**Kick-off: gesture-controlled mini quadcopter**

We sell toys online under our own brand. We want a small camera quadcopter that a child of eight or over flies indoors by moving a hand in a sensing glove. The glove and its 2.4 GHz link come from another team. Our present toys come back mostly with parts broken in the post or against furniture, so please design for both.

- **Volume:** 100,000 a year.
- **Price:** about 40 euros in the shop, with an ex-factory cost of 11 euros.
- **Size:** under 230 mm corner to corner in flight. Stowed, it fits a 105 mm cube with nothing taken off, and its delicate parts are not on the outside.
- **Mass:** at most 70 g.
- **Flight:** 6 minutes of hovering on a charge. Full thrust is at least 1.5 times the weight at the cell's nominal voltage. It holds its height by itself, because hand gestures are coarse.
- **Camera:** forward view, 640 x 480, live to a phone.
- **Use:** it is switched on with one finger as it stands on a table. A light shows from all round that it is on.
- **Knocks:** it survives a 1 m fall onto a hard floor. Flying level into a flat wall, it doesn't touch the wall with a blade.
- **Charging:** our USB charger stays. It takes a single 3.7 V lithium cell through a polarised two-pin plug of 2.0 mm pitch. Customers buy spare cells and change them without tools.
- **Repair:** our returns desk has screwdrivers and hand tools but doesn't solder. It must be able to change a propeller or a motor.
- **Safety:** EN 71-1 and EN IEC 62115 apply. A jammed rotor must not overheat its motor.

Processes, materials and suppliers are open. I'd like a layout and a first mass and power budget before we talk to any of them.

---

**Four rotors into a 105 mm cube**

The stowed size decides the layout. A rigid craft in a 105 mm square has room for propellers of about 48 mm once each has a guard, and they would blow down onto the body. Hover power goes up as the diameter goes down, so against 56 mm propellers it costs 56/48, or 17% more. I can't spare that in a 6-minute flight, so the arms fold.

They could fold down or up. Downward, thrust would press each arm against a stop and the hinge would need little else, but the motors and blades would end up outside, where the parcel gets hit. I fold them up. The motors then point inward and the smooth guards become the outer skin.

Each guard is a petal cut from a ball of 48.5 mm radius. The hinges lie 25 mm from the centre and 21.5 mm above the floor. Turned up by 90 degrees, each ball's centre lands 2 mm past the craft's centre line, so the four petals nearly share one ball, about 93 mm across and 87 mm high from the belly.

The rotors stand 98 mm apart, 69.3 mm out on the diagonals. A folded 56 mm blade ends 37.8 mm up, about 6 mm above the deck. A 70 mm propeller with the same gap would need its rotor at 76.3 mm and make the craft 234 mm corner to corner, over the limit. I settle on 56 mm, which makes 206 mm over the guards and leaves some room. The price of this fold is that the user must first turn the blades in line with the arms. Left crosswise, they reach 28 mm sideways where the neighbouring blades stand only about 21 mm away.

**Lift and current**

I budget 57 g, or 0.56 N. Brushless motors would last longer, but each needs a three-phase driver, and 11 euros doesn't carry four. I take brushed coreless 7 x 16 mm motors with the propeller pressed straight on the shaft. I estimate 0.3 N a rotor at 24,000 rpm for 1.4 N mm, less a tenth for the arm and guard below.

Hovering then takes 0.56/4/0.9 = 0.155 N a rotor, and about 0.72 N mm. The motor gives 0.7 N mm an ampere, so that is a little over 1 A. On 3.7 V I expect 23,000 rpm at full throttle: 4 x 0.3 x (23/24)² x 0.9 = 0.99 N, just over 1.7 times the weight.

In a hover a motor needs only about 2.2 V, so it is switched on for some 60% of the time. The four of them and the electronics should take about 3 A from the cell. A 400 mAh pouch would last 8 minutes to empty, and 6.7 with a sixth held back.

**Holding an arm that thrust tries to close**

Lift and landing both fold the arms. A rigid lock would pass every crash into the hinge, and plain friction would wear, so I use a sprung detent. A forked acetal plunger in each arm's knuckle runs on a greased cam rib under the top shell. With 8 N on a 33 degree flank, it holds the arm open with 50 N mm before friction. Full thrust asks for 0.3 x 44.3 = 13 N mm, less what the arm's own weight and its drag in the wash take off.

The finger on the power button asks for more. The craft stands on the guards' lowest points, 34 mm beyond the hinges, so 3.5 N and the craft's weight give (3.5 + 0.56)/4 x 34 = 35 N mm an arm. That still holds. On a harder press or landing the belly touches down at 26 degrees of fold, before the cam's crest at 36, so the arms can spring open again. Past the crest a spiral holds the arm shut with about 22 N mm.

Just past the crest the spring gives about 13.5 N, and the spiral leans 44 degrees to the plunger, so each arm lifts the shell with 13.5 / cos 44° = 19 N. All four at once make 75 N. Five screws share that, 15 N each on average, with 3.8 mm of each in its post.

The arm turns on a 1.5 mm steel pin pressed into two cheeks of the lower body. Open, it stops on the edge of a notch in the belly. Folded, its shoulder meets the top shell.

**Shells, guards and the lit button**

At this volume the plastic pieces are injection moulded. The arms and guards take the knocks, so they are PA6. The shells and the battery door are ABS, which is stiff and holds its size round the hinges and cam. One arm and one guard serve all four corners, so each tool makes 400,000 a year.

The guard is separate from the arm because it closes the wire channel from below. Its loop is open so that the wash gets through. Its tip reaches 103 mm from the centre, against 97.3 mm for the blade. Square to a side, the guards reach about 79.5 mm and the blades 77.

The lower body needs four mould slides for the holes of the hinge pins. A fifth for the lens seat would cost more than drilling it, so the seat is drilled. The window is a polycarbonate dome of no optical power, so the bought camera keeps its focus.

A light seen from all round wants to be on top, and so does a button pressed on a table. One smoky, translucent polycarbonate cap on a cone does both. Its stem stands on a long-travel switch that closes at 1 mm and bottoms at 1.4 mm. The cap's skirt lands on the shell after the same 1.4 mm, so a hard press mostly goes into the shell.

**Cell, board and leads**

The 32 x 20 x 8 mm cell lies across the belly behind a door with two tabs and a spring latch. Flat walls and broad lands face it, so no post can dent it in a fall.

The 36 x 31 mm flight board lies above the bay. It carries the inertial sensor, and a pressure sensor under foam for holding height. Each motor has a transistor with a 10 milliohm shunt, read at 0.5 V an ampere. On a fresh cell, with 0.07 ohm in it and its leads, a motor stalls at 4.2 V / 0.81 ohm = 5.2 A, inside the 5.9 A that can be read, and the controller cuts a blocked one off after 0.1 s.

The motor leads run under the arm, behind the hinge pin, and into plugs on the board. A loop of 8 mm of slack covers the 4 mm that folding takes. Soldered leads would be cheaper, but the returns desk doesn't solder. The video plug has three ways and the motor plugs two, so they can't be swapped.

**Building and opening it**

Each arm gets its motor, guard, screw, spring and plunger on the bench. The window, camera and video board go into the lower body, then the arms and their pins. The supply socket goes down through the open end of the bay's roof, the board follows, and the plugs are pressed in from above. The top shell comes on with its cap and foam already in, then five screws, the propellers, the cell and the door.

To change a motor, the desk undoes the shell's five screws and the board's two, pulls the plug and frees its leads from under the board's corner. It drives the hinge pin back out with a drift through the small hole in the next wall, and takes the guard off. A propeller just pulls off.

**Against the memo**

- Flying size: met without rotor covers, 206 mm against 230; they must add less than 12 mm at each corner.
- Stowed size: met without covers round the rotors, about 93 x 93 x 87 mm in the 105 mm cube, with the blades turned in line first; open again with them. The motors and blades lie inside the guards. The lens window stays in the outer wall, about 21 mm behind the guards' reach, so knocks on it in the post must be tested.
- Mass: 57 g budgeted of the 70 allowed, 25.6 for bought parts and 31.4 for our own pieces, the flight board and leads. The covers, cut-outs and second plug aren't in it; they must be designed to stay well within the other 13 g, since 10 g more would already bring the thrust down to 1.5 times the weight.
- Hover time: to be tested with the covers on; 6.7 minutes estimated without them.
- Thrust: to be tested in the same state; just over 1.7 times the weight estimated for bare rotors.
- Holding height and live video: fitted for, to be tested.
- Switching on while standing: the arms hold, 35 N mm against 50, but the switch isn't shown to close every time. It has 0.4 mm of travel past closing, against an estimated 0.38 mm of scatter. The tolerances from cap to switch must be added up before release; if they leave no margin, switch and cap need more travel.
- Light from all round: the cap stands at the top of the craft; brightness to be tested.
- 1 m fall: to be tested.
- Flat wall: to be tested. In level flight the guards stand about 2.5 mm ahead of the blades, which leaves little for their bending in a knock. That bending has to be calculated, and the guards' sides brought further out if it uses up the gap. The guard's sides lie lower than the blades, so in a steep tilt a blade can touch first.
- Charger and cell change: the cell comes out without tools, and its Molex plug has the two keyed pins and 2.0 mm pitch asked for. I still have to ask which make and polarity the charger has, and check whether EN IEC 62115 allows a latch that one nail opens on so small a cell. Whether the bay can hold a second plug must still be checked. The plug is rated 2 A for steady use and a hover takes about 3 A. I keep it because the charger fixes it, but only for charging; its heating must be tested. For flight the cell needs a second, shrouded plug, rated for the hover and for full throttle, which takes room in the bay and makes spare cells dearer.
- Repair without solder: met as drawn; the rotor covers must come off with a screwdriver.
- Toy safety: not met yet, and to be tested. The blades are open from above, from the sides and through the guards' loops, and the jam cut-off depends on firmware. Each rotor needs a cover that keeps fingers and hair out on all these sides; how it folds past its neighbours, and how the blades are turned in line inside it, has to be worked out, and it will cost grams and thrust. Each motor needs a cut-out that trips without the firmware before the motor overheats, even in a jam at part throttle, which can draw no more current than flight at full throttle.
- Cost: not costed; all parts, with the three open points below, must be priced against the 11 euros. Brushed direct drive, one arm and guard for all corners, and the drilled lens seat serve it.

One more weak spot: the spiral draws an arm fully shut only while friction stays under 0.2. When the grease has gone, the hand must push it home.

**Open points**

The model that follows doesn't have these yet, and all three hold up its release:
- covers round the rotors
- motor cut-outs that need no firmware
- the cell's second plug

design.py (build123d, millimetres) builds the pieces and their assembly, and ends with product, the parts list, where each made piece names the folder of its shop programs. Its other words: bodies: what moves as one, the first standing still; joins: how the copies of a body hold; joints: a tree, each at 0 in the pose drawn; holds_by: the pair that keeps a setting, or hand, or load; stops: copies that meet at the end of a range; followers: pushed along until they touch; springs: their two ends; cables: drawn only; order: each copy with the way it comes from, and how far; show: about six seconds of the product at work; yearly: how many are made in a year; spec: the ratings, loads, sizes and flows of such a product; turn: leaves its place by turning; drives: what moves each axis; balances: it walks, flies, swims or balances. Part 1 of 2:

FILE: design.py
"""Folding camera quadcopter: four petal arms that close upward into a ball round a lit cone."""
import functools
import math

from build123d import *

# The camera looks along -y; the craft's left is +x. Arm pieces are drawn along +x, from the craft's centre line.

# ---- Axes
MOTOR_PITCH = 98
ROTOR_X = MOTOR_PITCH / math.sqrt(2)
HINGE_X, HINGE_Z = 25, 21.5
FOLD = 90
CORNERS = {"front left": -45, "rear left": 45, "rear right": 135, "front right": -135}
CLOCKWISE = ("front left", "rear right")
BLADE_ANGLES = {"front left": 45, "rear left": -37, "rear right": 27, "front right": -26}
WALL = 1.1
DRAFT = 1
RIB_DRAFT = 0.6
SHUT_OFF = 3  # lean of the inner edges along which the two halves of a mould shut on each other

# ---- Guard: a petal of the ball that the four folded arms make
BALL_R, BALL_X = 48.5, 59
BALL = Vector(BALL_X, 0, BALL_R)
GUARD_WALL, RIM_H, RIM_W = 1.3, 0.5, 1
SEAT_R = BALL_R - GUARD_WALL
RIM_R = SEAT_R - RIM_H
PETAL = [(103, 0), (101, 9), (94, 18.5), (82, 25.5), (68, 28), (56, 26.5), (47, 22), (41, 17), (36, 11.8), (31, 9), (26.5, 7.7)]
WINDOW = [(100.5, 0), (99, 7), (91, 16.5), (81, 21.5), (68, 23.2), (57, 21), (49, 17), (45, 13), (42.6, 8), (43.6, 4.8), (48, 3.4)]
ROOT_ANGLE, TONGUE_ANGLE = 42.7, 55  # from the ball's lowest point
WING_X, TONGUE_X = 30.6, 19.6
STRIP_W, PAD_D, TONGUE_W = 7.8, 12.4, 6.4
PEG_X, PEG_Y, PEG_D, PEG_HOLE, PEG_TOP = 29.3, 2.75, 1.4, 1.3, 15.4
GUARD_SCREW_X, GUARD_SCREW_Z = 61.6, 0.7

# ---- Arm
KNUCKLE_R, KNUCKLE_W, CHEEK_T, ARM_BLEND = 5.8, 8.8, 1.05, 0.5
PIN_BORE, PIN_BOSS_R = 1.7, 1.85
LEAD_WAY_END, BACK_POST_D = 3, 3.9  # a way for the leads on each side of the post behind the plunger runs this far beyond the hinge
STOP_END = 32.7  # of the shoulder that stops the folded arm
ROOT_Z = 9
SPINE = [(34.6, 14.3), (39.4, 10.6), (45, 8.2), (53, 6.2), (59, 5.8), (65.3, 6.25)]
SPINE_R, SPINE_TOP_W, SPINE_FOOT_W = 42.7, 4.2, 7.6
CHANNEL_R, CHANNEL_TOP_W, CHANNEL_FOOT_W = 43.8, 2.8, 5.4
CUP_D, CUP_TOP, CUP_BORE = 10.9, 16, 9
CUP_RIBS, CUP_RIB_W, CUP_GRIP_D, CUP_SEAT_D = 5, 0.9, 6.8, 5.4  # the ribs' round tips crush on the 7 mm can
BOSS_D, ARM_BOSS_TOP = 3.2, 6.5

# ---- Detent: a forked plunger in the knuckle runs on a greased cam rib under the top shell
# The spring's 8 N holds the arm open with 50 N mm before friction, and with 100 at a friction of 0.2: the standing craft bears 6 to 12 N
# on its 3.5 N button. Full thrust lifts with 9.5 N mm. A harder press or landing brings the belly down at 26 degrees of fold; the crest lies
# at 36, so the arms spring open again (24 N mm against 18 of friction). Folded, an arm is held with 22 N mm before friction.
PLUNGER_D, PLUNGER_W, PLUNGER_L, PLUNGER_OFFSET = 2.3, 3.9, 9, 2.6  # the nose is a half cylinder, and bears on a line
PLUNGER_HEAD, PLUNGER_LEG = 2.4, 0.8  # the legs straddle the spring and give 6 mm of guide
NOSE_OPEN, NOSE_FOLDED = 5.7, 5.5  # centre of the plunger's nose, beyond the hinge
PLUNGER_PLAY, PLUNGER_ROOM, POCKET_FLOOR = 0.15, 1.9, 0.7
HOLD_RAMP, HOLD_L, RETURN_RAMP = 33, 0.25, 16  # slope and length of the flank that holds the arm open; slope of the one that brings it back
SPIRAL_ANGLE = 44  # pressure angle on the spiral that shuts it: it draws the arm home at a friction under 0.2, and jams only at 0.4
CAM_R, CAM_W, CAM_BACK, CREST_BLEND = 6, 2.6, 16.8, 1
SPRING_D, SPRING_WIRE, SPRING_COILS, SPRING_FREE = 2.2, 0.4, 13, 10.8
SPRING_FITTED = PLUNGER_ROOM + PLUNGER_L - PLUNGER_HEAD
PLUNGER_X = HINGE_X + PLUNGER_OFFSET
PLUNGER_Z = HINGE_Z + NOSE_OPEN + PLUNGER_D / 2 - PLUNGER_L
POCKET_Z = PLUNGER_Z - PLUNGER_ROOM
PIN_D, PIN_L, PIN_HEAD_D, PIN_HEAD_H, PIN_SEAT_D = 1.5, 13, 2.5, 0.8, 1.48  # a knurl under the head bites into the seat

# ---- Lower body
FRONT, SIDE, SIDE_END, CORNER = 24.3, 26, 25.5, 28.2  # from the centre line
MOULD_TURN = 45
SEAM_Z, CREST_Z, CREST_R, CORNER_BLEND = 27, 28.2, 90, 1.5
BELLY_Z, BOWL_R, BOWL_Z = 12.2, 62, 71.7
NOTCH_W, NOTCH_BACK, NOTCH_FLOOR = 9.1, 18.5, 16.6
CHEEK_BACK, CHEEK_OUT = 21.3, 6.3
PIN_WAY_D, PIN_HEAD_Y = 2.8, 0.2 - CHEEK_OUT
LENS_Z, LENS_D, LENS_HOLE, BULGE_D = 18.6, 9.6, 8.5, 12
LENS_SAG, LENS_RIM, LENS_INDEX = 1, 0.3, 1.585  # polycarbonate
LENS_Y, LENS_SEAT, LENS_SINK = 0.05 - FRONT, 1.8, (LENS_D - LENS_HOLE) / 2  # a drilled seat in place of a fifth slide
BAY_L, BAY_W, BAY_TOP, LIP_TOP = 45.6, 22.4, 21.9, 14.4
ROOF_L, ROOF_T = 34.6, 1.1
SLOTS, SLOT_PITCH, SLOT_W, SLOT_L = 5, 5.75, 2.2, 12
DOOR_L, DOOR_T, DOOR_PLAY = 48.6, 1.1, 0.2
GATE_POCKET_W, GATE_POCKET_DEPTH, SHELL_GATE_Y = 3, 0.4, 2.6  # room for the stubs of the gates on the door's end and the top shell's right-hand ledge
TAB_X, TAB_W, TAB_REACH = 6.5, 4, 1
LATCH_W, LATCH_T, LATCH_FOOT, LATCH_TOP = 7, 1.05, 10.7, 21.8  # the inner leg stands behind the lands that hold the cell
LATCH_GAP, LATCH_TOP_GAP = 1.4, 1.2  # the barb frees after 0.9 mm (2.3 N, 25 MPa in the bend); the legs then meet as a stop, at 39 MPa
LATCH_NOTCH_Y, LATCH_BARB, NAIL_LIP = 14.8, 0.55, 0.6  # the notch is deep enough for the bend to swing out
LATCH_Y = LATCH_FOOT + LATCH_GAP + 2 * LATCH_T
LATCH_R = LATCH_TOP_GAP / 2 + LATCH_T
LATCH_CROWN = ((LATCH_FOOT + LATCH_Y) / 2, LATCH_TOP - LATCH_R)  # centre (y, z) of the bend
DISH_D, DISH_Y, DISH_DEPTH = 8, 13.1, 1.3
CATCH_Z = BELLY_Z + DISH_DEPTH + WALL
ROOF_Z = BAY_TOP + ROOF_T
FENCE_X, FENCE_Y = (16.4, 18.4), (1.5, 2.65)  # along and across a diagonal: it parts the motor leads from the cam rib

# ---- Screws: thread-forming, for plastics
SCREW_D, SCREW_L, SCREW_HEAD_D, SCREW_HEAD_H = 1.4, 4, 2.4, 0.55
SHELL_SCREW_L = 5
PILOT_D, CLEAR_D, SINK_D = 1.1, 1.6, 2.6
SHELL_SCREWS = [(-8.3, -20.3), (8.3, -20.3), (23, 0), (0, 21), (-23, 0)]
SHELL_SCREW_Z, POST_TOP = 27.3, 26.1

# ---- Top shell
DECK_X, DECK_Y, LOBE_W, LOBE_END, LOBE_NOSE_R = 21.2, 18.2, 13, 28.4, 2
DECK_Z, LOBE_Z, BEVEL_Z = 32.2, 30.8, 30.7
CONE_FOOT_D, CONE_RIM_D, CONE_TOP, CONE_BLEND = 26.2, 18.6, 46.5, 4
SHOULDER_X, SHOULDER_Z, SHOULDER_SLOPE = 17.9, 31.4, 18
LEDGE_Z, LEDGE_END, LEDGE_BEVEL = 28.3, 23, 0.25
LIP_Z = 28.1
LAMP_PITCH, LAMP_Z, LAMP_HOLE = 12.2, 29.2, 1.3
CAP_D, CAP_BORE, CAP_CROWN = 16.2, 16.5, 1.5
CRATER_Z, CRATER_WINDOW_D, SPOKE_W = 43.7, 12, 2.4  # the floor that the cap lands on
CAP_TRAVEL, CAP_FLOAT = 1.4, 0.3  # down to that floor, and up to the hooks, so that the switch closes and lets go at either end of the tolerances
STEM_D, GUIDE_BORE, GUIDE_Z = 2.2, 2.55, 37  # the stem at its tip; the tube that guides it
HOOK_R, HOOK_T, HOOK_W, HOOK_BARB, HOOK_PLAY, LUG_Z, LUG_W = 7.1, 1.1, 4, 0.7, 0.15, 38.3, 1.3  # the catches are square; going in strains a hook by 2%

# ---- Motor and propeller
MOTOR_D, MOTOR_L, MOTOR_TOP, SHAFT_D, SHAFT_OUT = 7, 16, 21.3, 1, 5
PROP_D, HUB_D, HUB_NECK_D, HUB_H, HUB_GAP = 56, 3.9, 3, 6.2, 1
HUB_BORE, HUB_GRIP = 1.35, 0.95  # three flats in the bore give 0.025 each on the 1 mm shaft: 8 to 20 N on or off
BLADE_Z, CAMBER, CAMBER_SPAN = 3.4, 0.7, 12  # above the hub's foot; rise of the camber line over that span
BLADE_ROWS = [  # radius, leading edge, trailing edge, pitch angle, thickness
    (0.5, 1.1, -1.05, 32.5, 1.1), (3.5, 1.75, -2.05, 29.5, 1.05), (6, 2.3, -2.8, 27, 0.95), (9, 2.9, -3.65, 23.2, 0.88), (12, 3.4, -4.25, 20, 0.83), (15, 3.7, -4.5, 17.6, 0.8),
    (18, 3.8, -4.45, 15.8, 0.78), (21, 3.6, -4.05, 14.4, 0.76), (23.5, 3.2, -3.45, 13.5, 0.75), (25.5, 2.55, -2.7, 13, 0.73), (26.8, 1.8, -1.9, 12.6, 0.7), (27.6, 1.05, -1.1, 12.4, 0.6),
    (PROP_D / 2, 0.3, -0.3, 12.3, 0.4)]
AEROFOIL = [(0, 0), (0.03, 0.45), (0.12, 0.87), (0.3, 1), (0.6, 0.92), (0.82, 0.58), (1, 0)]  # share of the chord from the nose; share of the thickness
BLADE_EDGE = 0.3  # what is left at the nose and the tail, so that the mould fills

# ---- Electrics
BOARD_L, BOARD_W, BOARD_T, BOARD_Z = 36, 31, 0.8, 27
BOARD_CORNER, BOARD_NOTCH, BOARD_NOTCH_W = 19, 16.2, 3.6  # along the diagonals
BOARD_SCREWS, BOARD_PEG, BOARD_PEG_D = [(0, -9.8), (0, 9.8)], (-14.5, 0), 1.2
BOARD_PEG_HOLE = 1.5
BOARD_TOP = BOARD_Z + BOARD_T
SUPPLY_HOLES, SUPPLY_HOLE_D = [(-8.8, -3.3), (-12.5, -3.3)], 1.15
SUPPLY_LEAD_D = 0.9  # 24 AWG, thin wall
AERIAL_HOLE, AERIAL_HOLE_D = (0, 13.9), 0.6
MOTOR_SOCKET, VIDEO_SOCKET = (12, 7.6), (5.2, -12)
SOCKET_L, SOCKET_W, SOCKET_H, SOCKET_MOUTH, SOCKET_FLOOR = 4.5, 4.2, 1.4, 2.5, 0.3  # Molex Pico-EZmate 78171; the width is that of two pins
PLUG_L, PLUG_W, PLUG_H, PLUG_END, PLUG_PITCH = 3.2, 3.2, 1.35, 2, 1.2  # Molex 78172, pressed in from above
MOTOR_PINS, VIDEO_PINS = 2, 3  # so that neither plug fits the other's socket; the video plug's middle way is empty
MOTOR_LEAD_D = 0.6  # 28 AWG
SWITCH_W, SWITCH_H, SWITCH_BASE, SWITCH_BUTTON_D = 6, 5, 3.4, 3.2
SWITCH_TRAVEL = 1.4  # it closes at 1; its rubber dome gives the rest
BAROMETER, BAROMETER_H = (14.6, 0), 0.95  # Bosch BMP280
FOAM_D, FOAM_T, FOAM_SEAT_D, FOAM_SEAT_Z = 5.5, 4, 4.6, 29.4  # squeezed into its collar and shut in over the board; no adhesive comes near the sensor's vent
CAMERA_W, CAMERA_BACK, CAMERA_BASE, CAMERA_L = 8.5, -15.3, 3, 7
VIDEO_L, VIDEO_H, VIDEO_T, VIDEO_Z, VIDEO_BACK = 18, 12.5, 0.8, 14, -12.4
SLOT_PLAY = 0.15
CELL_L, CELL_W, CELL_T, CELL_X = 32, 20, 8, 4.1  # 802030 pouch cell with its tabs
CELL_ROOM_L, CELL_ROOM_W, CELL_WALL_W = 33.6, 21.2, 14  # between flat walls and lands, for a cell of up to 33 x 20.5
DOOR_WALL_H, GUSSET_Y, GUSSET_L = 6.5, 4.5, 2.2
CELL_LANDS = [(-3.5, 3.5, -1), (9.5, 14.5, -1), (-11, -4.5, 1), (6, 14, 1)]  # from x, to x, side
CONNECTOR_X, CONNECTOR_Y, CONNECTOR_W, CONNECTOR_T, SUPPLY_L = -18.6, 2.2, 7.4, 4.6, 7.5  # Molex 51005 and 51006, 2.0 pitch

MIN_Z = (Align.CENTER, Align.CENTER, Align.MIN)
MAX_Z = (Align.CENTER, Align.CENTER, Align.MAX)
DIAGONALS = [Rot(0, 0, angle) for angle in CORNERS.values()]


def tan(degrees):
    return math.tan(math.radians(degrees))


def polar(radius, degrees, centre=(0, 0)):
    return (centre[0] + radius * math.cos(math.radians(degrees)), centre[1] + radius * math.sin(math.radians(degrees)))


def on_ball(degrees, radius):
    """The point (x, z) so many degrees outward from the lowest point of the guard's ball."""
    return polar(radius, degrees - 90, (BALL.X, BALL.Z))


def ball(radius, centre=BALL):
    with BuildPart() as part:
        with Locations(Location(centre, (0, 0, 0))):
            Sphere(radius, rotation=(90, 0, -90))
    return part.part


def side_prism(points, width):
    """An outline (x, z), as wide as this about y = 0."""
    with BuildPart() as part:
        with BuildSketch(Plane.XZ):
            with BuildLine():
                Polyline(points, close=True)
            make_face()
        extrude(amount=width / 2, both=True)
    return part.part


def drafted_box(x0, x1, y0, y1, z0, z1, draft=RIB_DRAFT):
    """A block that has these sizes at z0 and narrows toward z1; it widens if the draft is negative."""
    lean = 2 * abs(z1 - z0) * tan(draft)
    with BuildPart() as part:
        for z, less in ((z0, 0), (z1, lean)):
            with BuildSketch(Plane.XY.offset(z)):
                with Locations(((x0 + x1) / 2, (y0 + y1) / 2)):
                    Rectangle(abs(x1 - x0) - less, abs(y1 - y0) - less)
        loft(ruled=True)
    return part.part


def post(x, y, d, z0, z1, draft=RIB_DRAFT):
    """A round post that is d across at its top and wider at its foot."""
    with BuildPart() as part:
        with Locations((x, y, z0)):
            Cone(d / 2 + (z1 - z0) * tan(draft), d / 2, z1 - z0, align=MIN_Z)
    return part.part


def pilot(x, y, mouth, depth, d=PILOT_D):
    """A cored hole with a lead-in and draft, d across at half its depth; it goes down from its mouth, or up if the depth is negative."""
    way, lean = math.copysign(1, depth), abs(depth) / 2 * tan(RIB_DRAFT)
    with BuildPart() as part:
        with BuildSketch(Plane.XZ):
            with BuildLine():
                Polyline((0, way * 2), (d / 2 + 0.2, way * 2), (d / 2 + 0.2, 0), (d / 2 + lean, -way * 0.3), (d / 2 - lean, -depth), (0, -depth), close=True)
            make_face()
        revolve(axis=Axis.Z)
    return Pos(x, y, mouth) * part.part


# ---------------------------------------------------------------- guard
def ball_rays(half_outline, inset=0.0):
    """Unit rays from the ball's centre through a symmetric outline on the ball, or so far inside it."""
    plan = Edge.make_spline([Vector(x, -y) for x, y in half_outline[:0:-1]] + [Vector(x, y) for x, y in half_outline])
    rays = []
    for k in range(81):
        p, q = plan @ (k / 80), plan % (k / 80)
        ray = Vector(p.X - BALL.X, p.Y, -math.sqrt(BALL_R**2 - (p.X - BALL.X) ** 2 - p.Y**2))
        along = Vector(q.X, q.Y, -(q.X * ray.X + q.Y * ray.Y) / ray.Z)
        rays.append((ray + along.cross(ray).normalized() * inset).normalized())
    return rays


def ray_cone(half_outline, inset=0.0):
    """All that lies between the ball's centre and the outline, so that cut edges stand square to the ball."""
    rays = ball_rays(half_outline, inset)
    with BuildPart() as part:
        for drop in (BALL_R + 1, 15):
            with BuildSketch(Plane.XY.offset(BALL.Z - drop)):
                with BuildLine():
                    edge = Spline([(BALL.X - r.X * drop / r.Z, -r.Y * drop / r.Z) for r in rays])
                    Line(edge @ 1, edge @ 0)
                make_face()
        loft(ruled=True)
    return part.part


def sector(first, last, width):
    """A wedge of the guard's ball between two angles from its lowest point."""
    return side_prism([(BALL.X, BALL.Z), on_ball(first, 2 * BALL_R), on_ball(last, 2 * BALL_R)], width)


@functools.cache
def guard_windows():
    """The opening inside the loop, less the strip under the arm and the pad under the cup."""
    with BuildPart() as part:
        add(ray_cone(WINDOW))
        with BuildSketch(Plane.XY.offset(-2)) as plan:
            with Locations((ROTOR_X, 0)):
                Rectangle(ROTOR_X, STRIP_W, align=(Align.MAX, Align.CENTER))
                Circle(PAD_D / 2)
            fillet([v for v in plan.vertices() if BALL_X < v.X < ROTOR_X], 6)
        extrude(amount=BALL_R, mode=Mode.SUBTRACT)
    return part.part


@functools.cache
def guard_outline():
    with BuildPart() as part:
        add(ray_cone(PETAL))
        add(sector(-ROOT_ANGLE + 1, -TONGUE_ANGLE, TONGUE_W))  # tongue that closes the back of the knuckle
        split(bisect_by=Plane.YZ.offset(TONGUE_X), keep=Keep.TOP)
    return part.part


@functools.cache
def make_guard():
    with BuildPart() as dish:  # what the raised rim and the two root wings surround
        with BuildSketch():
            with BuildLine():
                edge = Spline([(BALL.X + r.X * RIM_R, r.Y * RIM_R) for r in ball_rays(PETAL, RIM_W)])
                Line(edge @ 1, edge @ 0)
            make_face()
        extrude(amount=BALL_R)
        split(bisect_by=Plane.YZ.offset(WING_X), keep=Keep.TOP)
        add(sector(-30, -TONGUE_ANGLE - 3, KNUCKLE_W + 0.3))
        add(ball(SEAT_R), mode=Mode.INTERSECT)
    with BuildPart() as guard:
        add(ball(BALL_R))
        add(ball(RIM_R), mode=Mode.SUBTRACT)
        add(guard_outline(), mode=Mode.INTERSECT)
        add(dish.part, mode=Mode.SUBTRACT)
        add(guard_windows(), mode=Mode.SUBTRACT)
        with BuildPart() as pegs:  # six-sided, so that their corners crush in the round holes of the arm's root
            with BuildSketch(Plane.XY.offset(PEG_TOP)):
                with Locations((PEG_X, PEG_Y), (PEG_X, -PEG_Y)):
                    RegularPolygon(PEG_D / 2, 6)
            extrude(amount=-6)
            chamfer(pegs.edges().group_by(Axis.Z)[-1], 0.2)
            add(ball(SEAT_R + 0.5), mode=Mode.INTERSECT)
        with Locations((GUARD_SCREW_X, 0, GUARD_SCREW_Z)):
            Cylinder(SINK_D / 2, 2, align=MAX_Z, mode=Mode.SUBTRACT)
            Cylinder(CLEAR_D / 2, 2, align=MIN_Z, mode=Mode.SUBTRACT)
    return guard.part


# ---------------------------------------------------------------- arm
def ball_ring(half_section, first, last, bowed=False):
    """A section of three (radius, half width) points a side, straight or bowed between them, turned about the ball's cross axis between two angles."""
    out = Vector(*polar(1, first - 90))
    sides = half_section, [(r, -y) for r, y in half_section]
    with BuildPart() as part:
        with BuildSketch(Plane(BALL, x_dir=(out.X, 0, out.Y), z_dir=(-out.Y, 0, out.X))):
            with BuildLine():
                for side in sides:
                    if bowed:
                        ThreePointArc(side)
                    else:
                        Polyline(side)
                for end in (0, -1):
                    Line(sides[0][end], sides[1][end])
            make_face()
        revolve(axis=Axis(BALL, (0, -1, 0)), revolution_arc=last - first)
    return part.part


def pin_bridge():
    """Joins the cheeks: round about the pin, where the leads bend over it, and a block round the plunger's pocket."""
    back, floor = PLUNGER_X - PLUNGER_D / 2 - POCKET_FLOOR, POCKET_Z - POCKET_FLOOR
    low, high, front = HINGE_Z - PIN_BOSS_R, HINGE_Z + PIN_BOSS_R, HINGE_X + 2 * KNUCKLE_R
    with BuildPart() as part:
        with BuildSketch(Plane.XZ) as profile:
            with BuildLine():
                ThreePointArc((HINGE_X, high), (HINGE_X - PIN_BOSS_R, HINGE_Z), (HINGE_X, low))
                Polyline((HINGE_X, low), (back - 0.05, low), (back, floor), (front, floor), (front, high), (HINGE_X, high))
            make_face()
            fillet(profile.vertices().group_by(Axis.Y)[0].sort_by(Axis.X)[0], POCKET_FLOOR)
        extrude(amount=KNUCKLE_W, both=True)
    return part.part


def knuckle_well():
    """Cored from above: open behind the pin, with a way for the leads on each side of the post that backs the plunger."""
    inside, top = KNUCKLE_W / 2 - CHEEK_T + 0.05 - (HINGE_Z - ROOT_Z) * tan(RIB_DRAFT), HINGE_Z + KNUCKLE_R + 1
    with BuildPart() as part:
        add(drafted_box(HINGE_X - 10, HINGE_X + LEAD_WAY_END, -inside, inside, HINGE_Z, top, -RIB_DRAFT))
        add([pin_bridge(), post(HINGE_X + 0.4, 0, BACK_POST_D, HINGE_Z - 1, top + 1)], mode=Mode.SUBTRACT)
    return part.part


@functools.cache
def arm_hollows():
    """What is cored from below: the root, the wire channel and the foot of the cup."""
    inside = KNUCKLE_W / 2 - CHEEK_T
    with BuildPart() as part:
        add(drafted_box(HINGE_X - 10, HINGE_X + KNUCKLE_R - 1.2, -inside - 0.05, inside + 0.05, ROOT_Z, HINGE_Z))
        add(pin_bridge(), mode=Mode.SUBTRACT)
        add(ball_ring([(CHANNEL_R, CHANNEL_TOP_W / 2), (SEAT_R, CHANNEL_FOOT_W / 2), (BALL_R, CHANNEL_FOOT_W / 2 + 0.4)], -42, 10))
        for side in (1, -1):  # blocks that take the guard's pegs
            add(drafted_box(PEG_X - 1.55, PEG_X + 1.3, side * (PEG_Y - 1.55), side * KNUCKLE_W, 8, HINGE_Z, -RIB_DRAFT), mode=Mode.SUBTRACT)
        with Locations((GUARD_SCREW_X, 0, -1)):
            Cone(BOSS_D / 2 - 0.1, BOSS_D / 2, ARM_BOSS_TOP, align=MIN_Z, mode=Mode.SUBTRACT)
        with BuildPart() as foot:
            add(post(ROTOR_X, 0, CUP_BORE, -1, MOTOR_TOP - MOTOR_L))
            with Locations((ROTOR_X, 0, 0)):  # three ribs step in under the motor
                with PolarLocations(0, 3, -360 / CUP_RIBS, 3 * 360 / CUP_RIBS):
                    add(drafted_box(CUP_SEAT_D / 2, CUP_D, -CUP_RIB_W / 2, CUP_RIB_W / 2, -2, CUP_TOP, -RIB_DRAFT), mode=Mode.SUBTRACT)
    return part.part


def cup_rib():
    """One of the ribs that grip the can, with a round tip and a lead-in."""
    r = CUP_RIB_W / 2
    with BuildPart() as rib:
        with Locations((CUP_GRIP_D / 2 + r, 0, 0)):
            Cylinder(r, CUP_TOP + 2, align=MIN_Z)
        add(drafted_box(CUP_GRIP_D / 2 + r - 0.1, CUP_D, -r - 0.2, r + 0.2, 0, CUP_TOP + 2))
        with Locations((0, 0, CUP_TOP - 0.8)):
            Cone(CUP_GRIP_D / 2 - 0.1, CUP_GRIP_D / 2 + 1.4, 3, align=MIN_Z, mode=Mode.SUBTRACT)
    return rib.part


def peg_holes():
    with BuildPart() as part:
        with Locations((PEG_X, PEG_Y, PEG_TOP + 0.4), (PEG_X, -PEG_Y, PEG_TOP + 0.4)):
            Cylinder(PEG_HOLE / 2, 8, align=MAX_Z)
    return part.part


@functools.cache
def make_arm():
    front = HINGE_X + KNUCKLE_R
    # Folded, this shoulder meets the nose of the top shell's lobe square on, so that it doesn't lift the shell.
    land = [(x, HINGE_Z + HINGE_X - LOBE_END + (x - HINGE_X + HINGE_Z - SEAM_Z) * tan(DRAFT)) for x in (front + 0.45, STOP_END)]
    with BuildPart() as spine:
        with BuildSketch(Plane.XZ):
            with BuildLine():
                Spline(land[1], *SPINE)
                Polyline(SPINE[-1], (SPINE[-1][0], -1), (front - 0.8, -1), (front - 0.8, HINGE_Z), (front - 0.02, HINGE_Z), (front + 0.05, land[0][1] + 0.4), *land)
            make_face()
        extrude(amount=SPINE_FOOT_W, both=True)
        add(ball_ring([(SPINE_R - 4.5, SPINE_TOP_W / 2 - 0.3), (SPINE_R - 0.3, SPINE_TOP_W / 2 + 0.15), (SEAT_R + 0.2, SPINE_FOOT_W / 2 + 0.1)], -52, 12, bowed=True), mode=Mode.INTERSECT)
        fillet([e for e in spine.faces().filter_by(GeomType.EXTRUSION).edges().filter_by(GeomType.BSPLINE) if abs(e.center().Y) > 1], ARM_BLEND)
    with BuildPart() as bore:
        with Locations((ROTOR_X, 0, MOTOR_TOP - MOTOR_L)):
            Cone(CUP_BORE / 2 - 0.1, CUP_BORE / 2 + 0.05, CUP_TOP + 1 - MOTOR_TOP + MOTOR_L, align=MIN_Z)
        with Locations((ROTOR_X, 0, 0)):
            with PolarLocations(0, CUP_RIBS):
                add(cup_rib(), mode=Mode.SUBTRACT)
    with BuildPart() as seat:  # the arm lies on the guard; behind the guard's root its cheeks reach the outer ball
        add(ball(BALL_R))
        add(sector(-ROOT_ANGLE - 0.1, -80, 2 * KNUCKLE_W), mode=Mode.INTERSECT)
        add(ball(SEAT_R))
    with BuildPart() as arm:
        with BuildSketch(Plane.XZ):  # knuckle and root
            with BuildLine():
                chin, nape = (polar(KNUCKLE_R, angle, (HINGE_X, HINGE_Z)) for angle in (-22, 200))
                ThreePointArc(chin, (HINGE_X, HINGE_Z + KNUCKLE_R), nape)
                Polyline(nape, (HINGE_X - 3, 8), (front + 0.3, 8), chin)
            make_face()
        extrude(amount=KNUCKLE_W / 2, both=True)
        fillet([e for face in arm.faces().filter_by(Axis.Y) for e in face.edges()], ARM_BLEND)
        add(spine.part)
        add(post(ROTOR_X, 0, CUP_D, -1, CUP_TOP, DRAFT))
        fillet([e for e in arm.edges(Select.LAST).filter_by(GeomType.CIRCLE) if abs(e.center().Z - CUP_TOP) < 0.01], ARM_BLEND / 2)
        add(post(GUARD_SCREW_X, 0, BOSS_D, 3, ARM_BOSS_TOP))
        add(seat.part, mode=Mode.INTERSECT)
        add([arm_hollows(), bore.part, peg_holes()], mode=Mode.SUBTRACT)
        add(knuckle_well(), mode=Mode.SUBTRACT)
        add(pilot(GUARD_SCREW_X, 0, GUARD_WALL + 0.1, -SCREW_L), mode=Mode.SUBTRACT)
        x, y = (PLUNGER_D + PLUNGER_PLAY) / 2, (PLUNGER_W + PLUNGER_PLAY) / 2  # the pocket of the plunger and its spring
        add(drafted_box(PLUNGER_X - x, PLUNGER_X + x, -y, y, POCKET_Z, HINGE_Z + KNUCKLE_R + 1, -RIB_DRAFT), mode=Mode.SUBTRACT)
        add(pin_bore(), mode=Mode.SUBTRACT)
    return arm.part


def pin_bore():
    with BuildPart() as part:
        with Locations(Location((HINGE_X, 0, HINGE_Z), (90, 0, 0))):
            Cylinder(PIN_BORE / 2, KNUCKLE_W)
        with Locations(*[Location((HINGE_X, side * (KNUCKLE_W / 2 - 0.3), HINGE_Z), (-side * 90, 0, 0)) for side in (1, -1)]):
            Cone(PIN_BORE / 2, PIN_BORE / 2 + 0.5, 0.5, align=MIN_Z)  # lead-in
    return part.part


def make_detent_plunger():
    with BuildPart() as plunger:
        with BuildSketch(Plane.XZ):
            Rectangle(PLUNGER_D, PLUNGER_L - PLUNGER_D / 2, align=(Align.CENTER, Align.MIN))
            with Locations((0, PLUNGER_L - PLUNGER_D / 2)):
                Circle(PLUNGER_D / 2)
        extrude(amount=PLUNGER_W / 2, both=True)
        chamfer(plunger.edges().group_by(Axis.Z)[0], 0.2)
        Box(2 * PLUNGER_D, PLUNGER_W - 2 * PLUNGER_LEG, PLUNGER_L - PLUNGER_HEAD, align=MIN_Z, mode=Mode.SUBTRACT)
    return plunger.part


def make_detent_spring():
    with BuildPart() as spring:
        with BuildSketch():
            Circle(SPRING_D / 2)
            Circle(SPRING_D / 2 - SPRING_WIRE, mode=Mode.SUBTRACT)
        extrude(amount=SPRING_FITTED)
    return spring.part


PIN_PROFILE = [(0, -PIN_L), (PIN_D / 2 - 0.2, -PIN_L), (PIN_D / 2, -PIN_L + 0.4), (PIN_D / 2, 0), (PIN_HEAD_D / 2, 0), (PIN_HEAD_D / 2, PIN_HEAD_H - 0.25), (PIN_HEAD_D / 2 - 0.25, PIN_HEAD_H), (0, PIN_HEAD_H)]


def make_hinge_pin():
    with BuildPart() as pin:
        with BuildSketch(Plane.XZ):
            Polygon(*PIN_PROFILE, align=None)
        revolve(axis=Axis.Z)
    return pin.part


# ---------------------------------------------------------------- propeller
def camber_z(y, angle):
    """The height of an anticlockwise blade's camber line, y ahead of its axis, at that pitch angle."""
    return BLADE_Z + y * tan(angle) - CAMBER * (2 * y / CAMBER_SPAN) ** 2


@functools.cache
def make_anticlockwise_propeller():
    with BuildPart() as blade:
        for radius, nose, tail, angle, thickness in BLADE_ROWS:
            stations = [(nose + (tail - nose) * along, BLADE_EDGE + (thickness - BLADE_EDGE) * share) for along, share in AEROFOIL]
            top, under = ([(y, camber_z(y, angle) + side * thick / 2) for y, thick in stations] for side in (1, -1))
            with BuildSketch(Plane.YZ.offset(radius)):
                with BuildLine():
                    Spline(top)
                    Spline(under)
                    Line(top[0], under[0])
                    Line(top[-1], under[-1])
                make_face()
        loft()
    with BuildPart() as propeller:
        with BuildSketch(Plane.XZ):
            with BuildLine():
                Polyline((0, HUB_H), (0, 0), (HUB_NECK_D / 2 - 0.05, 0), (HUB_NECK_D / 2, 1.4), (HUB_D / 2, 2), (HUB_D / 2, HUB_H - HUB_D / 2))
                RadiusArc((HUB_D / 2, HUB_H - HUB_D / 2), (0, HUB_H), -HUB_D / 2)
            make_face()
        revolve(axis=Axis.Z)
        with PolarLocations(0, 2):
            add(blade.part)
        with BuildSketch():
            Circle(HUB_BORE / 2)
            RegularPolygon(HUB_GRIP / 2, 3, major_radius=False, mode=Mode.INTERSECT)
        extrude(amount=SHAFT_OUT - HUB_GAP, mode=Mode.SUBTRACT)
        Cone(HUB_BORE / 2 + 0.05, HUB_GRIP / 2 - 0.05, 0.4, align=MIN_Z, mode=Mode.SUBTRACT)  # lead-in
    return propeller.part


@functools.cache
def make_clockwise_propeller():
    with BuildPart() as propeller:
        add(make_anticlockwise_propeller())
        mirror(about=Plane.XZ, mode=Mode.REPLACE)
    return propeller.part


# ---------------------------------------------------------------- lower body
def body_plan(inset, z):
    """Flat front and rear, bowed sides, and cut corners that are blended on the outside."""
    cut = (CORNER - inset) * math.sqrt(2)
    front, end = FRONT - inset, SIDE_END - inset
    with BuildSketch(Plane.XY.offset(z)) as plan:
        with BuildLine():
            ThreePointArc((end, end - cut), (SIDE - inset, 0), (end, cut - end))
            Polyline((end, cut - end), (cut - front, front), (front - cut, front), (-end, cut - end))
            ThreePointArc((-end, cut - end), (inset - SIDE, 0), (-end, end - cut))
            Polyline((-end, end - cut), (front - cut, -front), (cut - front, -front), (end, end - cut))
        make_face()
        if not inset:
            fillet(plan.vertices(), CORNER_BLEND)
    return plan.sketch


def tub(inset, bottom):
    with BuildPart() as part:
        add(body_plan(inset, CREST_Z + inset).face())
        extrude(amount=CREST_Z + inset - bottom, dir=(0, 0, -1), taper=DRAFT)
    return part.part


@functools.cache
def body_skin():
    """The outside: a shallow bowl, the battery box across it, and a bulge under the lens."""
    with BuildPart() as part:
        add(ball(BOWL_R, Vector(0, 0, BOWL_Z)))
        with BuildSketch(Plane.YZ):
            with BuildLine():
                edge = BAY_W / 2 + 1.2
                Polyline((edge + 3, BELLY_Z + 6), (edge + 3, SEAM_Z), (-edge - 3, SEAM_Z), (-edge - 3, BELLY_Z + 6))
                ThreePointArc((edge + 3, BELLY_Z + 6), (edge + 0.95, BELLY_Z + 3.3), (edge, BELLY_Z))
                ThreePointArc((-edge - 3, BELLY_Z + 6), (-edge - 0.95, BELLY_Z + 3.3), (-edge, BELLY_Z))
                Polyline((edge, BELLY_Z), (edge, BELLY_Z - 1), (-edge, BELLY_Z - 1), (-edge, BELLY_Z))
            make_face()
        extrude(amount=SIDE + 1, both=True)
        with Locations(Location((0, -FRONT - 1, LENS_Z), (-90, 0, 0))):
            Cylinder(BULGE_D / 2, 10, align=MIN_Z)
        add(tub(0, BELLY_Z), mode=Mode.INTERSECT)
    return part.part


@functools.cache
def roof_block():
    """The outline of the bay's roof, from the belly up. Its ends and cut corners lean, since the mould shuts on them."""
    with BuildPart() as part:
        with BuildSketch(Plane.XY.offset(BELLY_Z)):
            lean = (ROOF_Z - BELLY_Z) * tan(SHUT_OFF)
            Rectangle(ROOF_L + 2 * lean, 2 * FRONT)
            Rectangle(2 * (NOTCH_BACK + lean), 2 * (NOTCH_BACK + lean), rotation=45, mode=Mode.INTERSECT)
        extrude(amount=CREST_Z + 2 - BELLY_Z, taper=SHUT_OFF)
    return part.part


def bay_windows():
    """Cored from above through the bay's walls, with leaning edges: two gaps in which the door's tabs lie on the floor, and one for its latch."""
    tab, latch, wall, top = TAB_W / 2 + DOOR_PLAY, LATCH_W / 2 + DOOR_PLAY, BAY_W / 2 - 0.1, ROOF_Z + 1
    gaps = [drafted_box(x - tab, x + tab, -BAY_W / 2 - WALL - 0.2, -wall, BELLY_Z + WALL, top, -SHUT_OFF) for x in (-TAB_X, TAB_X)]
    return [*gaps, drafted_box(-latch, latch, wall, LATCH_NOTCH_Y, BELLY_Z + DISH_DEPTH, top, -SHUT_OFF)]


@functools.cache
def bay_hollow():
    """What is cored from below: the battery bay, the door's seat, and the notch and dish of the latch."""
    with BuildPart() as part:
        add(drafted_box(-SIDE, SIDE, -BAY_W / 2, BAY_W / 2, LIP_TOP, BAY_TOP))
        add(roof_block(), mode=Mode.INTERSECT)
        with Locations((0, 0, BELLY_Z - 1)):
            Box(BAY_L, BAY_W, LIP_TOP - BELLY_Z + 1, align=MIN_Z)
            Box(DOOR_L, BAY_W, DOOR_T + 1, align=MIN_Z)
        with Locations((0, DISH_Y, BELLY_Z - 1)):
            Cylinder(DISH_D / 2, DISH_DEPTH + 1, align=MIN_Z)
        with Locations((0, LATCH_NOTCH_Y, BELLY_Z - 1)):
            Box(LATCH_W + 2 * DOOR_PLAY, LATCH_NOTCH_Y, DISH_DEPTH + 1, align=(Align.CENTER, Align.MAX, Align.MIN))
        for x0, x1, side in CELL_LANDS:  # broad lands along the cell's sides
            add(drafted_box(x0, x1, side * CELL_ROOM_W / 2, side * (BAY_W / 2 + 1), BAY_TOP + 0.5, LIP_TOP), mode=Mode.SUBTRACT)
        with Locations(*[(x, y, BELLY_Z + DOOR_T) for x, y in SHELL_SCREWS if y == 0]):  # feet of the side screws' posts
            Box(BOSS_D + 0.6, BOSS_D + 0.6, 2, align=MIN_Z, mode=Mode.SUBTRACT)
    return part.part


def pin_way(reach=14):
    """The way of a hinge pin: in through one wall, its seats in the two cheeks, and out through the next wall for a drift."""
    seat, head = PIN_SEAT_D / 2, PIN_WAY_D / 2
    with BuildPart() as part:
        with BuildSketch(Plane.XY.offset(HINGE_Z)):
            with Locations((HINGE_X, 0)):
                Polygon((0, 12.5), (0, -reach), (head + 0.08, -reach), (head + 0.08, -13), (head, PIN_HEAD_Y), (seat + 0.2, PIN_HEAD_Y), (seat, PIN_HEAD_Y + 0.3), (seat, 12.5), align=None)
        revolve(axis=Axis((HINGE_X, 0, HINGE_Z), (0, 1, 0)))
    return part.part


def lens_way():
    """The countersunk seat of the lens window."""
    with BuildPart() as part:
        with Locations(Location((0, LENS_Y, LENS_Z), (90, 0, 0))):
            Cylinder(LENS_D / 2, 2, align=MIN_Z)
            Cone(LENS_HOLE / 2, LENS_D / 2, LENS_SINK, align=MAX_Z)
            Cylinder(LENS_HOLE / 2, LENS_SEAT + 0.2, align=MAX_Z)
    return part.part


def body_fittings():
    """What stands in the tub: the battery box, the hinge cheeks, and the slots of the camera and the video board."""
    low, box = BELLY_Z - 0.5, BAY_W / 2 + WALL
    lens_side, board_face = CAMERA_BACK - CAMERA_BASE - SLOT_PLAY, VIDEO_BACK - VIDEO_T - SLOT_PLAY
    camera, video = CAMERA_W / 2 + SLOT_PLAY, VIDEO_L / 2 + SLOT_PLAY
    blocks = [
        drafted_box(-ROOF_L / 2 - 0.2, ROOF_L / 2 + 0.2, -box, box, low, ROOF_Z),
        drafted_box(-SIDE, SIDE, -box, box, low, NOTCH_FLOOR + 1.5),
        drafted_box(-DISH_D / 2 - 1, DISH_D / 2 + 1, BAY_W / 2, DISH_Y + DISH_D / 2 + WALL, low, CATCH_Z),
        drafted_box(-BULGE_D / 2 + 0.4, BULGE_D / 2 - 0.4, -FRONT - 1, LENS_Y + LENS_SEAT, low, LENS_Z + BULGE_D / 2),  # thickens the lens seat
        drafted_box(-CAMERA_W / 2 - 0.5, CAMERA_W / 2 + 0.5, CAMERA_BACK - 2, CAMERA_BACK - 1, low, LENS_Z - CAMERA_W / 2),
    ]
    blocks += [turn * drafted_box(CHEEK_BACK, CORNER + 1, -CHEEK_OUT - 0.1, CHEEK_OUT + 0.1, low, SEAM_Z) for turn in DIAGONALS]
    for side in (1, -1):
        blocks += [
            drafted_box(side * camera, side * (camera + WALL), lens_side - WALL, CAMERA_BACK + 0.4, low, LENS_Z + 3),
            drafted_box(side * (CAMERA_W / 2 - 0.7), side * (CAMERA_W / 2 + 0.8), lens_side - WALL, lens_side, low, LENS_Z + 3),
            drafted_box(side * video, side * (video + WALL), board_face - WALL, -box + 0.5, low, BAY_TOP),
            drafted_box(side * (VIDEO_L / 2 - 0.8), side * (VIDEO_L / 2 + 0.8), board_face - WALL, board_face, low, BAY_TOP),
            drafted_box(side * (VIDEO_L / 2 - 0.7), side * (VIDEO_L / 2 + 0.7), board_face - 0.5, -box + 0.5, low, VIDEO_Z),
        ]
    return blocks


def shell_posts():
    """The posts of the five shell screws, each tied to its wall or cheek."""
    foot, tie = BELLY_Z, POST_TOP - 0.5
    x, y = SHELL_SCREWS[1]
    posts = [post(*place, BOSS_D, foot, POST_TOP) for place in SHELL_SCREWS] + [drafted_box(-1.3, 1.3, SHELL_SCREWS[3][1], FRONT + 1, foot, tie)]
    for side in (1, -1):
        posts += [drafted_box(side * x, side * (x + 3.6), y - 1, y + 0.8, foot, tie), drafted_box(side * SHELL_SCREWS[2][0], side * (SIDE + 1), -1.5, 1.5, foot, tie)]
    return posts


def cell_end_wall():
    """A flat wall before the side post, tied to the side of the tub, takes the cell's end in a crash."""
    face, half = CELL_X + CELL_ROOM_L / 2, CELL_WALL_W / 2
    ties = [drafted_box(face + 0.5, SIDE + 1, side * (half - 1.3), side * (half - 0.3), LIP_TOP, BAY_TOP - 0.5) for side in (1, -1)]
    return [drafted_box(face, face + WALL + 0.1, -half, half, LIP_TOP, BAY_TOP), *ties]


def lead_side(name):
    """The side of that arm, 1 or -1 along its own y, that lies toward the battery bay. Both motor leads pass there."""
    return 1 if name in CLOCKWISE else -1


@functools.cache
def moulded_lower_body():
    fittings, posts = body_fittings(), shell_posts() + cell_end_wall()
    with BuildPart() as open_ends:  # the bay's roof is open at both ends
        add(drafted_box(-SIDE - 2, SIDE + 2, -BAY_W / 2, BAY_W / 2, LIP_TOP, CREST_Z + 1, -RIB_DRAFT))
        add(roof_block(), mode=Mode.SUBTRACT)
    with BuildPart() as room:
        add(ball(BOWL_R - WALL, Vector(0, 0, BOWL_Z)))
        with BuildSketch(Plane.XZ.offset(-CAMERA_BACK)):
            with Locations((0, LENS_Z)):
                Circle(BULGE_D / 2 - WALL)
        extrude(amount=10)
        split(bisect_by=Plane.XY.offset(BELLY_Z + WALL), keep=Keep.TOP)
        for fitting in fittings:
            add(fitting, mode=Mode.SUBTRACT)
        add(open_ends.part)
        add(tub(WALL, BELLY_Z), mode=Mode.INTERSECT)
        for fitting in posts:
            add(fitting, mode=Mode.SUBTRACT)
    with BuildPart() as crest:  # the top of each wall is a low arch
        with Locations((0, 0, SEAM_Z)):
            Box(3 * SIDE, 3 * SIDE, 5, align=MIN_Z)
        with Locations((0, 0, CREST_Z - CREST_R - 0.01)):
            Cylinder(CREST_R, 4 * SIDE, rotation=(90, 0, 0), mode=Mode.SUBTRACT)
            Cylinder(CREST_R, 4 * SIDE, rotation=(0, 90, 0), mode=Mode.SUBTRACT)
    with BuildPart() as notch:  # room for a knuckle; its back edge is the stop of the open arm
        add(ball(BALL_R))
        with Locations((0, 0, NOTCH_FLOOR)):
            Box(4 * SIDE, 4 * SIDE, 20, align=MIN_Z)
        with Locations(Location((HINGE_X, 0, HINGE_Z), (90, 0, 0))):
            Cylinder(KNUCKLE_R + 0.25, 2 * NOTCH_W)
        add(drafted_box(NOTCH_BACK, CORNER + 2, -NOTCH_W / 2, NOTCH_W / 2, BELLY_Z + 2, CREST_Z + 1, -RIB_DRAFT), mode=Mode.INTERSECT)
        add(DIAGONALS[0].inverse() * roof_block(), mode=Mode.SUBTRACT)
    with BuildPart() as body:
        add(body_skin())
        add(room.part, mode=Mode.SUBTRACT)
        add([crest.part, bay_hollow()], mode=Mode.SUBTRACT)
        with Locations(*DIAGONALS):
            add(notch.part, mode=Mode.SUBTRACT)
        with Locations(*DIAGONALS):
            add(pin_way(), mode=Mode.SUBTRACT)
        with BuildSketch(Plane.XY.offset(BAY_TOP - 1)):
            with GridLocations(SLOT_PITCH, 0, SLOTS, 1):
                Rectangle(SLOT_W, SLOT_L)
        extrude(amount=ROOF_T + 2, mode=Mode.SUBTRACT)
        add(bay_windows(), mode=Mode.SUBTRACT)
        for x, y, z, depth in ((DOOR_L / 2, 0, BELLY_Z, DOOR_T), (WALL - SIDE, SHELL_GATE_Y, SEAM_Z - 0.2, 2)):  # pockets for the gates' stubs
            with BuildSketch(Plane.XY.offset(z)):
                with Locations((x, y)):
                    RectangleRounded(2 * GATE_POCKET_DEPTH, GATE_POCKET_W, 0.3)
            extrude(amount=depth, mode=Mode.SUBTRACT)
        for x, y in BOARD_SCREWS:
            add(post(x, y, BOSS_D, ROOF_Z - 0.5, BOARD_Z))
            add(pilot(x, y, BOARD_Z, SCREW_L), mode=Mode.SUBTRACT)
        for name, turn in zip(CORNERS, DIAGONALS):  # the fences carry the board's corners, which close the leads' way from above
            add(turn * drafted_box(*FENCE_X, *(lead_side(name) * y for y in FENCE_Y), ROOF_Z - 0.5, BOARD_Z))
        add(post(*BOARD_PEG, 2.4, ROOF_Z - 0.5, BOARD_Z))
        with Locations((*BOARD_PEG, BOARD_Z)):
            Cylinder(BOARD_PEG_D / 2, BOARD_T, align=MIN_Z)
        with Locations((*BOARD_PEG, BOARD_TOP)):
            Cone(BOARD_PEG_D / 2, BOARD_PEG_D / 2 - 0.25, 0.35, align=MIN_Z)
        for x, y in SHELL_SCREWS:
            add(pilot(x, y, POST_TOP, SHELL_SCREW_L - 0.5), mode=Mode.SUBTRACT)
    return body.part


def make_lower_body():
    """Lies as in its mould, with the hinge pins along x and y."""
    with BuildPart() as body:
        with Locations(Rot(0, 0, MOULD_TURN)):
            add(moulded_lower_body())
            add(lens_way(), mode=Mode.SUBTRACT)
    return body.part


def latch_block():
    """The block that the door's latch is cut from; the mould shuts on its leaning sides, between the legs."""
    return drafted_box(-LATCH_W / 2, LATCH_W / 2, 0, 2 * LATCH_Y, BELLY_Z, LATCH_TOP + 1, SHUT_OFF)


def door_wall():
    """A flat wall on two gussets between the cell and its plug; its bevel pushes the cell home as the door shuts, and the leads pass beside it."""
    face, foot, top = CELL_X - CELL_ROOM_L / 2, BELLY_Z + DOOR_T, BELLY_Z + DOOR_T + DOOR_WALL_H
    back = face - WALL - 0.15
    with BuildPart() as wall:
        add(drafted_box(back, face, -CELL_WALL_W / 2, CELL_WALL_W / 2, foot, top))
        for y in (-GUSSET_Y, GUSSET_Y):
            add(drafted_box(back - GUSSET_L, back + 0.5, y - 0.6, y + 0.6, foot, top))
        add(side_prism([(back - GUSSET_L, foot), (face + 1, foot), (face + 1, top - 2.7), (face - 0.6, top), (back, top)], BAY_W), mode=Mode.INTERSECT)
    return wall.part


@functools.cache
def make_battery_door():
    edge = BAY_W / 2 - DOOR_PLAY
    outer, inner = ([polar(radius, angle, LATCH_CROWN) for angle in (180, 90, 0)] for radius in (LATCH_R, LATCH_R - LATCH_T))
    catch, barb, lip = CATCH_Z + DOOR_PLAY, LATCH_NOTCH_Y + LATCH_BARB, LATCH_Y + NAIL_LIP
    with BuildPart() as door:
        with BuildSketch(Plane.YZ):  # U-shaped spring latch with a barb, and a lip that a nail lifts it by
            with BuildLine():
                ThreePointArc(outer)
                ThreePointArc(inner)
                Polyline(outer[2], (LATCH_Y - 0.05, catch + 2.8), (barb, catch + 0.3), (barb, catch), (LATCH_Y, catch), (LATCH_Y, BELLY_Z + NAIL_LIP), (lip, BELLY_Z + NAIL_LIP), (lip, BELLY_Z), (LATCH_Y - LATCH_T, BELLY_Z), inner[2])
                Polyline(inner[0], (LATCH_FOOT + LATCH_T, BELLY_Z), (LATCH_FOOT, BELLY_Z), outer[0])
            make_face()
        extrude(amount=LATCH_W, both=True)
        add(latch_block(), mode=Mode.INTERSECT)
        with BuildSketch(Plane.XY.offset(BELLY_Z)):
            RectangleRounded(DOOR_L - 2 * DOOR_PLAY, 2 * edge, 0.6)
        extrude(amount=DOOR_T)
        with BuildSketch(*[Plane.YZ.offset(x) for x in (-TAB_X, TAB_X)]):  # tabs that hook over the floor
            under = BELLY_Z + WALL + DOOR_PLAY
            Polygon((-edge + 1, BELLY_Z + 0.5), (-edge + 1, under + 0.6), (-edge + 0.5, under + WALL), (-BAY_W / 2 - TAB_REACH, under + WALL), (-BAY_W / 2 - TAB_REACH, under + 0.2), (-BAY_W / 2 - TAB_REACH + 0.4, under), (-edge, under), (-edge, BELLY_Z + 0.5), align=None)
        extrude(amount=TAB_W / 2, both=True)
        add(door_wall())
    return door.part

def make_lens_window():
    """A dome of no optical power, so that the camera keeps the focus it is sold with."""
    crown = LENS_RIM + LENS_SAG
    inner_r = ((LENS_D / 2) ** 2 + LENS_SAG**2) / (2 * LENS_SAG) - WALL * (1 - 1 / LENS_INDEX)
    with BuildPart() as window:
        with BuildSketch(Plane.XZ):
            with BuildLine():
                grip, inside = LENS_HOLE / 2 - 0.1, LENS_HOLE / 2 - 1.25
                edge = (inside, crown - WALL - inner_r + math.sqrt(inner_r**2 - inside**2))
                TangentArc((0, crown), (LENS_D / 2, LENS_RIM), tangent=(1, 0))
                Line((0, crown), (0, crown - WALL))
                TangentArc((0, crown - WALL), edge, tangent=(1, 0))
                Polyline(edge, (inside, -LENS_SEAT), (grip - 0.3, -LENS_SEAT), (grip, 0.3 - LENS_SEAT), (grip, grip - LENS_D / 2), (LENS_D / 2, 0), (LENS_D / 2, LENS_RIM))
            make_face()
        revolve(axis=Axis.Z)
    return window.part


# ---------------------------------------------------------------- top shell
@functools.cache
def deck_solid(inset):
    """The X-shaped deck with its cone; with an inset, the room under it."""
    with BuildPart() as crown:
        with BuildSketch(Plane.XZ) as profile:
            foot, rim = CONE_FOOT_D / 2 - inset, CONE_RIM_D / 2 - inset
            Polygon((0, SEAM_Z - 2), (LOBE_END + 3, SEAM_Z - 2), (LOBE_END + 3, LOBE_Z - 0.2 - inset), (foot + inset * 0.3, DECK_Z - inset), (rim, CONE_TOP), (0, CONE_TOP), align=None)
            fillet([v for v in profile.vertices() if abs(v.Y - DECK_Z + inset) < 0.01], CONE_BLEND + inset)
        revolve(axis=Axis.Z)
    with BuildPart() as shoulders:  # the sides slope down between the lobes
        reach = SHOULDER_X - inset - (LOBE_W / 2 - inset) * math.sqrt(2)
        with BuildSketch(Plane.XY.offset(SEAM_Z)):
            Polygon((SHOULDER_X - inset, -reach), (SHOULDER_X + 8 - inset, -reach - 8), (SHOULDER_X + 8 - inset, reach + 8), (SHOULDER_X - inset, reach), align=None)
        extrude(amount=7)
        with BuildSketch(Plane.XZ):
            Polygon(*[(x, z if z else SHOULDER_Z - inset - (x - SHOULDER_X) * tan(SHOULDER_SLOPE)) for x, z in ((15, 0), (28, 0), (28, 40), (15, 40))], align=None)
        extrude(amount=SIDE, both=True, mode=Mode.INTERSECT)
    with BuildPart() as bevel:  # the deck's edge over the front and rear ledges; it runs out along the lobes
        for rise in (0, 2):
            edge, lobe = DECK_Y - inset - rise, (LOBE_W / 2 - inset - rise) * math.sqrt(2)
            with BuildSketch(Plane.XY.offset(BEVEL_Z - inset * tan(22.5) + rise)):
                Polygon((edge - lobe, edge), (CORNER - lobe, CORNER), (lobe - CORNER, CORNER), (lobe - edge, edge), align=None)
        loft(ruled=True)
    with BuildPart() as deck:
        with BuildSketch(Plane.XY.offset(SEAM_Z - inset)):
            Rectangle(2 * (DECK_X - inset), 2 * (DECK_Y - inset))
            for angle in (45, -45):
                Rectangle(2 * (LOBE_END - inset), LOBE_W - 2 * inset, rotation=angle)
        extrude(amount=CONE_TOP - SEAM_Z + 2, taper=DRAFT)
        add(crown.part, mode=Mode.INTERSECT)
        fillet([e for e in deck.edges() if e.center().Z > LOBE_Z - inset - 0.3 and math.hypot(e.center().X, e.center().Y) > LOBE_END - inset - 0.5], LOBE_NOSE_R - inset * 0.8)
        with PolarLocations(0, 2):
            add(shoulders.part, mode=Mode.SUBTRACT)
        with PolarLocations(0, 2):
            add(bevel.part, mode=Mode.SUBTRACT)
    return deck.part


LAMP_WALLS = {0: DECK_X, 90: DECK_Y, 180: DECK_X}  # left, rear and right


def lamp_ways(angle, reach=1):
    """A pair of light holes in the step on that side."""
    with BuildPart() as part:
        with Locations(Rot(0, 0, angle)):
            with Locations(*[Location((LAMP_WALLS[angle] + reach, y, LAMP_Z), (0, -90, 0)) for y in (-LAMP_PITCH / 2, LAMP_PITCH / 2)]):
                Cylinder(LAMP_HOLE / 2, reach + 2, align=MIN_Z)
    return part.part


@functools.cache
def shell_hollow():
    """What is cored from below: the room under the deck and in the cone, and the notches over the knuckles."""
    ceiling = CRATER_Z - WALL
    with BuildPart() as part:
        add(deck_solid(WALL))
        split(bisect_by=Plane.XY.offset(ceiling), keep=Keep.BOTTOM)
        with Locations((0, 0, GUIDE_Z)):  # tube that guides the cap's stem
            Cone(GUIDE_BORE / 2 + WALL, GUIDE_BORE / 2 + WALL + 0.1, CRATER_Z - GUIDE_Z, align=MIN_Z, mode=Mode.SUBTRACT)
        with PolarLocations(0, 2):  # lugs that the cap's hooks catch under
            add(drafted_box(HOOK_R + HOOK_PLAY, CONE_FOOT_D / 2, -LUG_W / 2, LUG_W / 2, ceiling + 0.5, LUG_Z), mode=Mode.SUBTRACT)
        with Locations(*DIAGONALS):
            with Locations((LOBE_END - 0.5, 0, LIP_Z)):
                Box(3, NOTCH_W + 0.3, 2, align=MAX_Z)
            with Locations(Location((PLUNGER_X, 0, HINGE_Z + NOSE_OPEN), (90, 0, 0))):  # room for the plunger's nose
                Cylinder(PLUNGER_D / 2 + 0.2, PLUNGER_W + 1)
    return part.part


def crater():
    """Cored from above: the cap's bore, and in its floor the stem's guide and two windows for the light and the hooks."""
    with BuildPart() as part:
        with BuildSketch(Plane.XY.offset(CRATER_Z)):
            Circle(CRATER_WINDOW_D / 2)
            Rectangle(2 * (HOOK_R + HOOK_PLAY), HOOK_W + 2 * HOOK_PLAY + 0.1)
            Rectangle(SPOKE_W, CAP_BORE, mode=Mode.SUBTRACT)
            Circle(GUIDE_BORE / 2 + 1.3, mode=Mode.SUBTRACT)
        extrude(amount=-WALL)
        with BuildSketch(Plane.XZ):
            bore, guide = CAP_BORE / 2, GUIDE_BORE / 2
            Polygon((0, GUIDE_Z), (guide, GUIDE_Z), (guide + 0.07, CRATER_Z - 0.4), (guide + 0.45, CRATER_Z), (bore, CRATER_Z), (bore + 0.03, CONE_TOP - 0.3), (bore + 0.3, CONE_TOP), (0, CONE_TOP), align=None)
        revolve(axis=Axis.Z)
    return part.part


def foam_seat():
    """A collar under the deck that grips the sensor foam."""
    r = FOAM_SEAT_D / 2
    with BuildPart() as part:
        with BuildSketch(Plane.XZ):
            Polygon((r + 0.3, FOAM_SEAT_Z), (r + WALL, FOAM_SEAT_Z), (r + WALL + 0.1, CRATER_Z - 4), (r - 0.1, CRATER_Z - 4), (r, FOAM_SEAT_Z + 0.3), align=None)
        revolve(axis=Axis.Z)
    with BuildPart() as seat:
        add(Pos(*BAROMETER) * part.part)
        add(deck_solid(WALL / 2), mode=Mode.INTERSECT)
    return seat.part


def track_point(fold):
    """The point (x, z), from the hinge, that the plunger's nose touches on the spiral, whose pressure angle is the same all along."""
    slope = tan(SPIRAL_ANGLE)
    nose = PLUNGER_OFFSET / slope + (NOSE_FOLDED - PLUNGER_OFFSET / slope) * math.exp(slope * math.radians(fold - FOLD))
    touch = Vector(*polar(PLUNGER_D / 2, 90 - SPIRAL_ANGLE, (PLUNGER_OFFSET, nose)))
    return tuple(touch.rotate(Axis.Z, fold))[:2]


def cam_rib():
    """The track of a plunger: a steep flank that holds the arm open, a long one that brings it back, the crest, and a spiral that holds it shut."""
    spiral = [track_point(fold) for fold in range(48, 99, 10)]
    touch = polar(PLUNGER_D / 2, 90 + HOLD_RAMP, (PLUNGER_OFFSET, NOSE_OPEN))
    knee, toe = polar(-HOLD_L, HOLD_RAMP, touch), polar(1, HOLD_RAMP, touch)
    back = CAM_BACK - HINGE_X
    with BuildPart() as rib:
        with BuildSketch(Plane.XZ.shift_origin((HINGE_X, 0, HINGE_Z))) as track:
            with BuildLine():
                Spline(spiral)
                Polyline(spiral[-1], (back + 0.15, spiral[-1][1]), (back, 9.5), (1.5, 8.8), (toe[0], 7.9), toe, knee, polar(-3, RETURN_RAMP, knee), spiral[0])
            make_face()
            Circle(CAM_R, mode=Mode.SUBTRACT)
            fillet([v for v in track.vertices() if -2 < v.X < 2 and v.Y < knee[1] + 0.01], CREST_BLEND)  # the knee and the crest
        extrude(amount=CAM_W, both=True)
        add(drafted_box(0, 2 * SIDE, -CAM_W / 2, CAM_W / 2, HINGE_Z, DECK_Z, -RIB_DRAFT), mode=Mode.INTERSECT)
    return rib.part
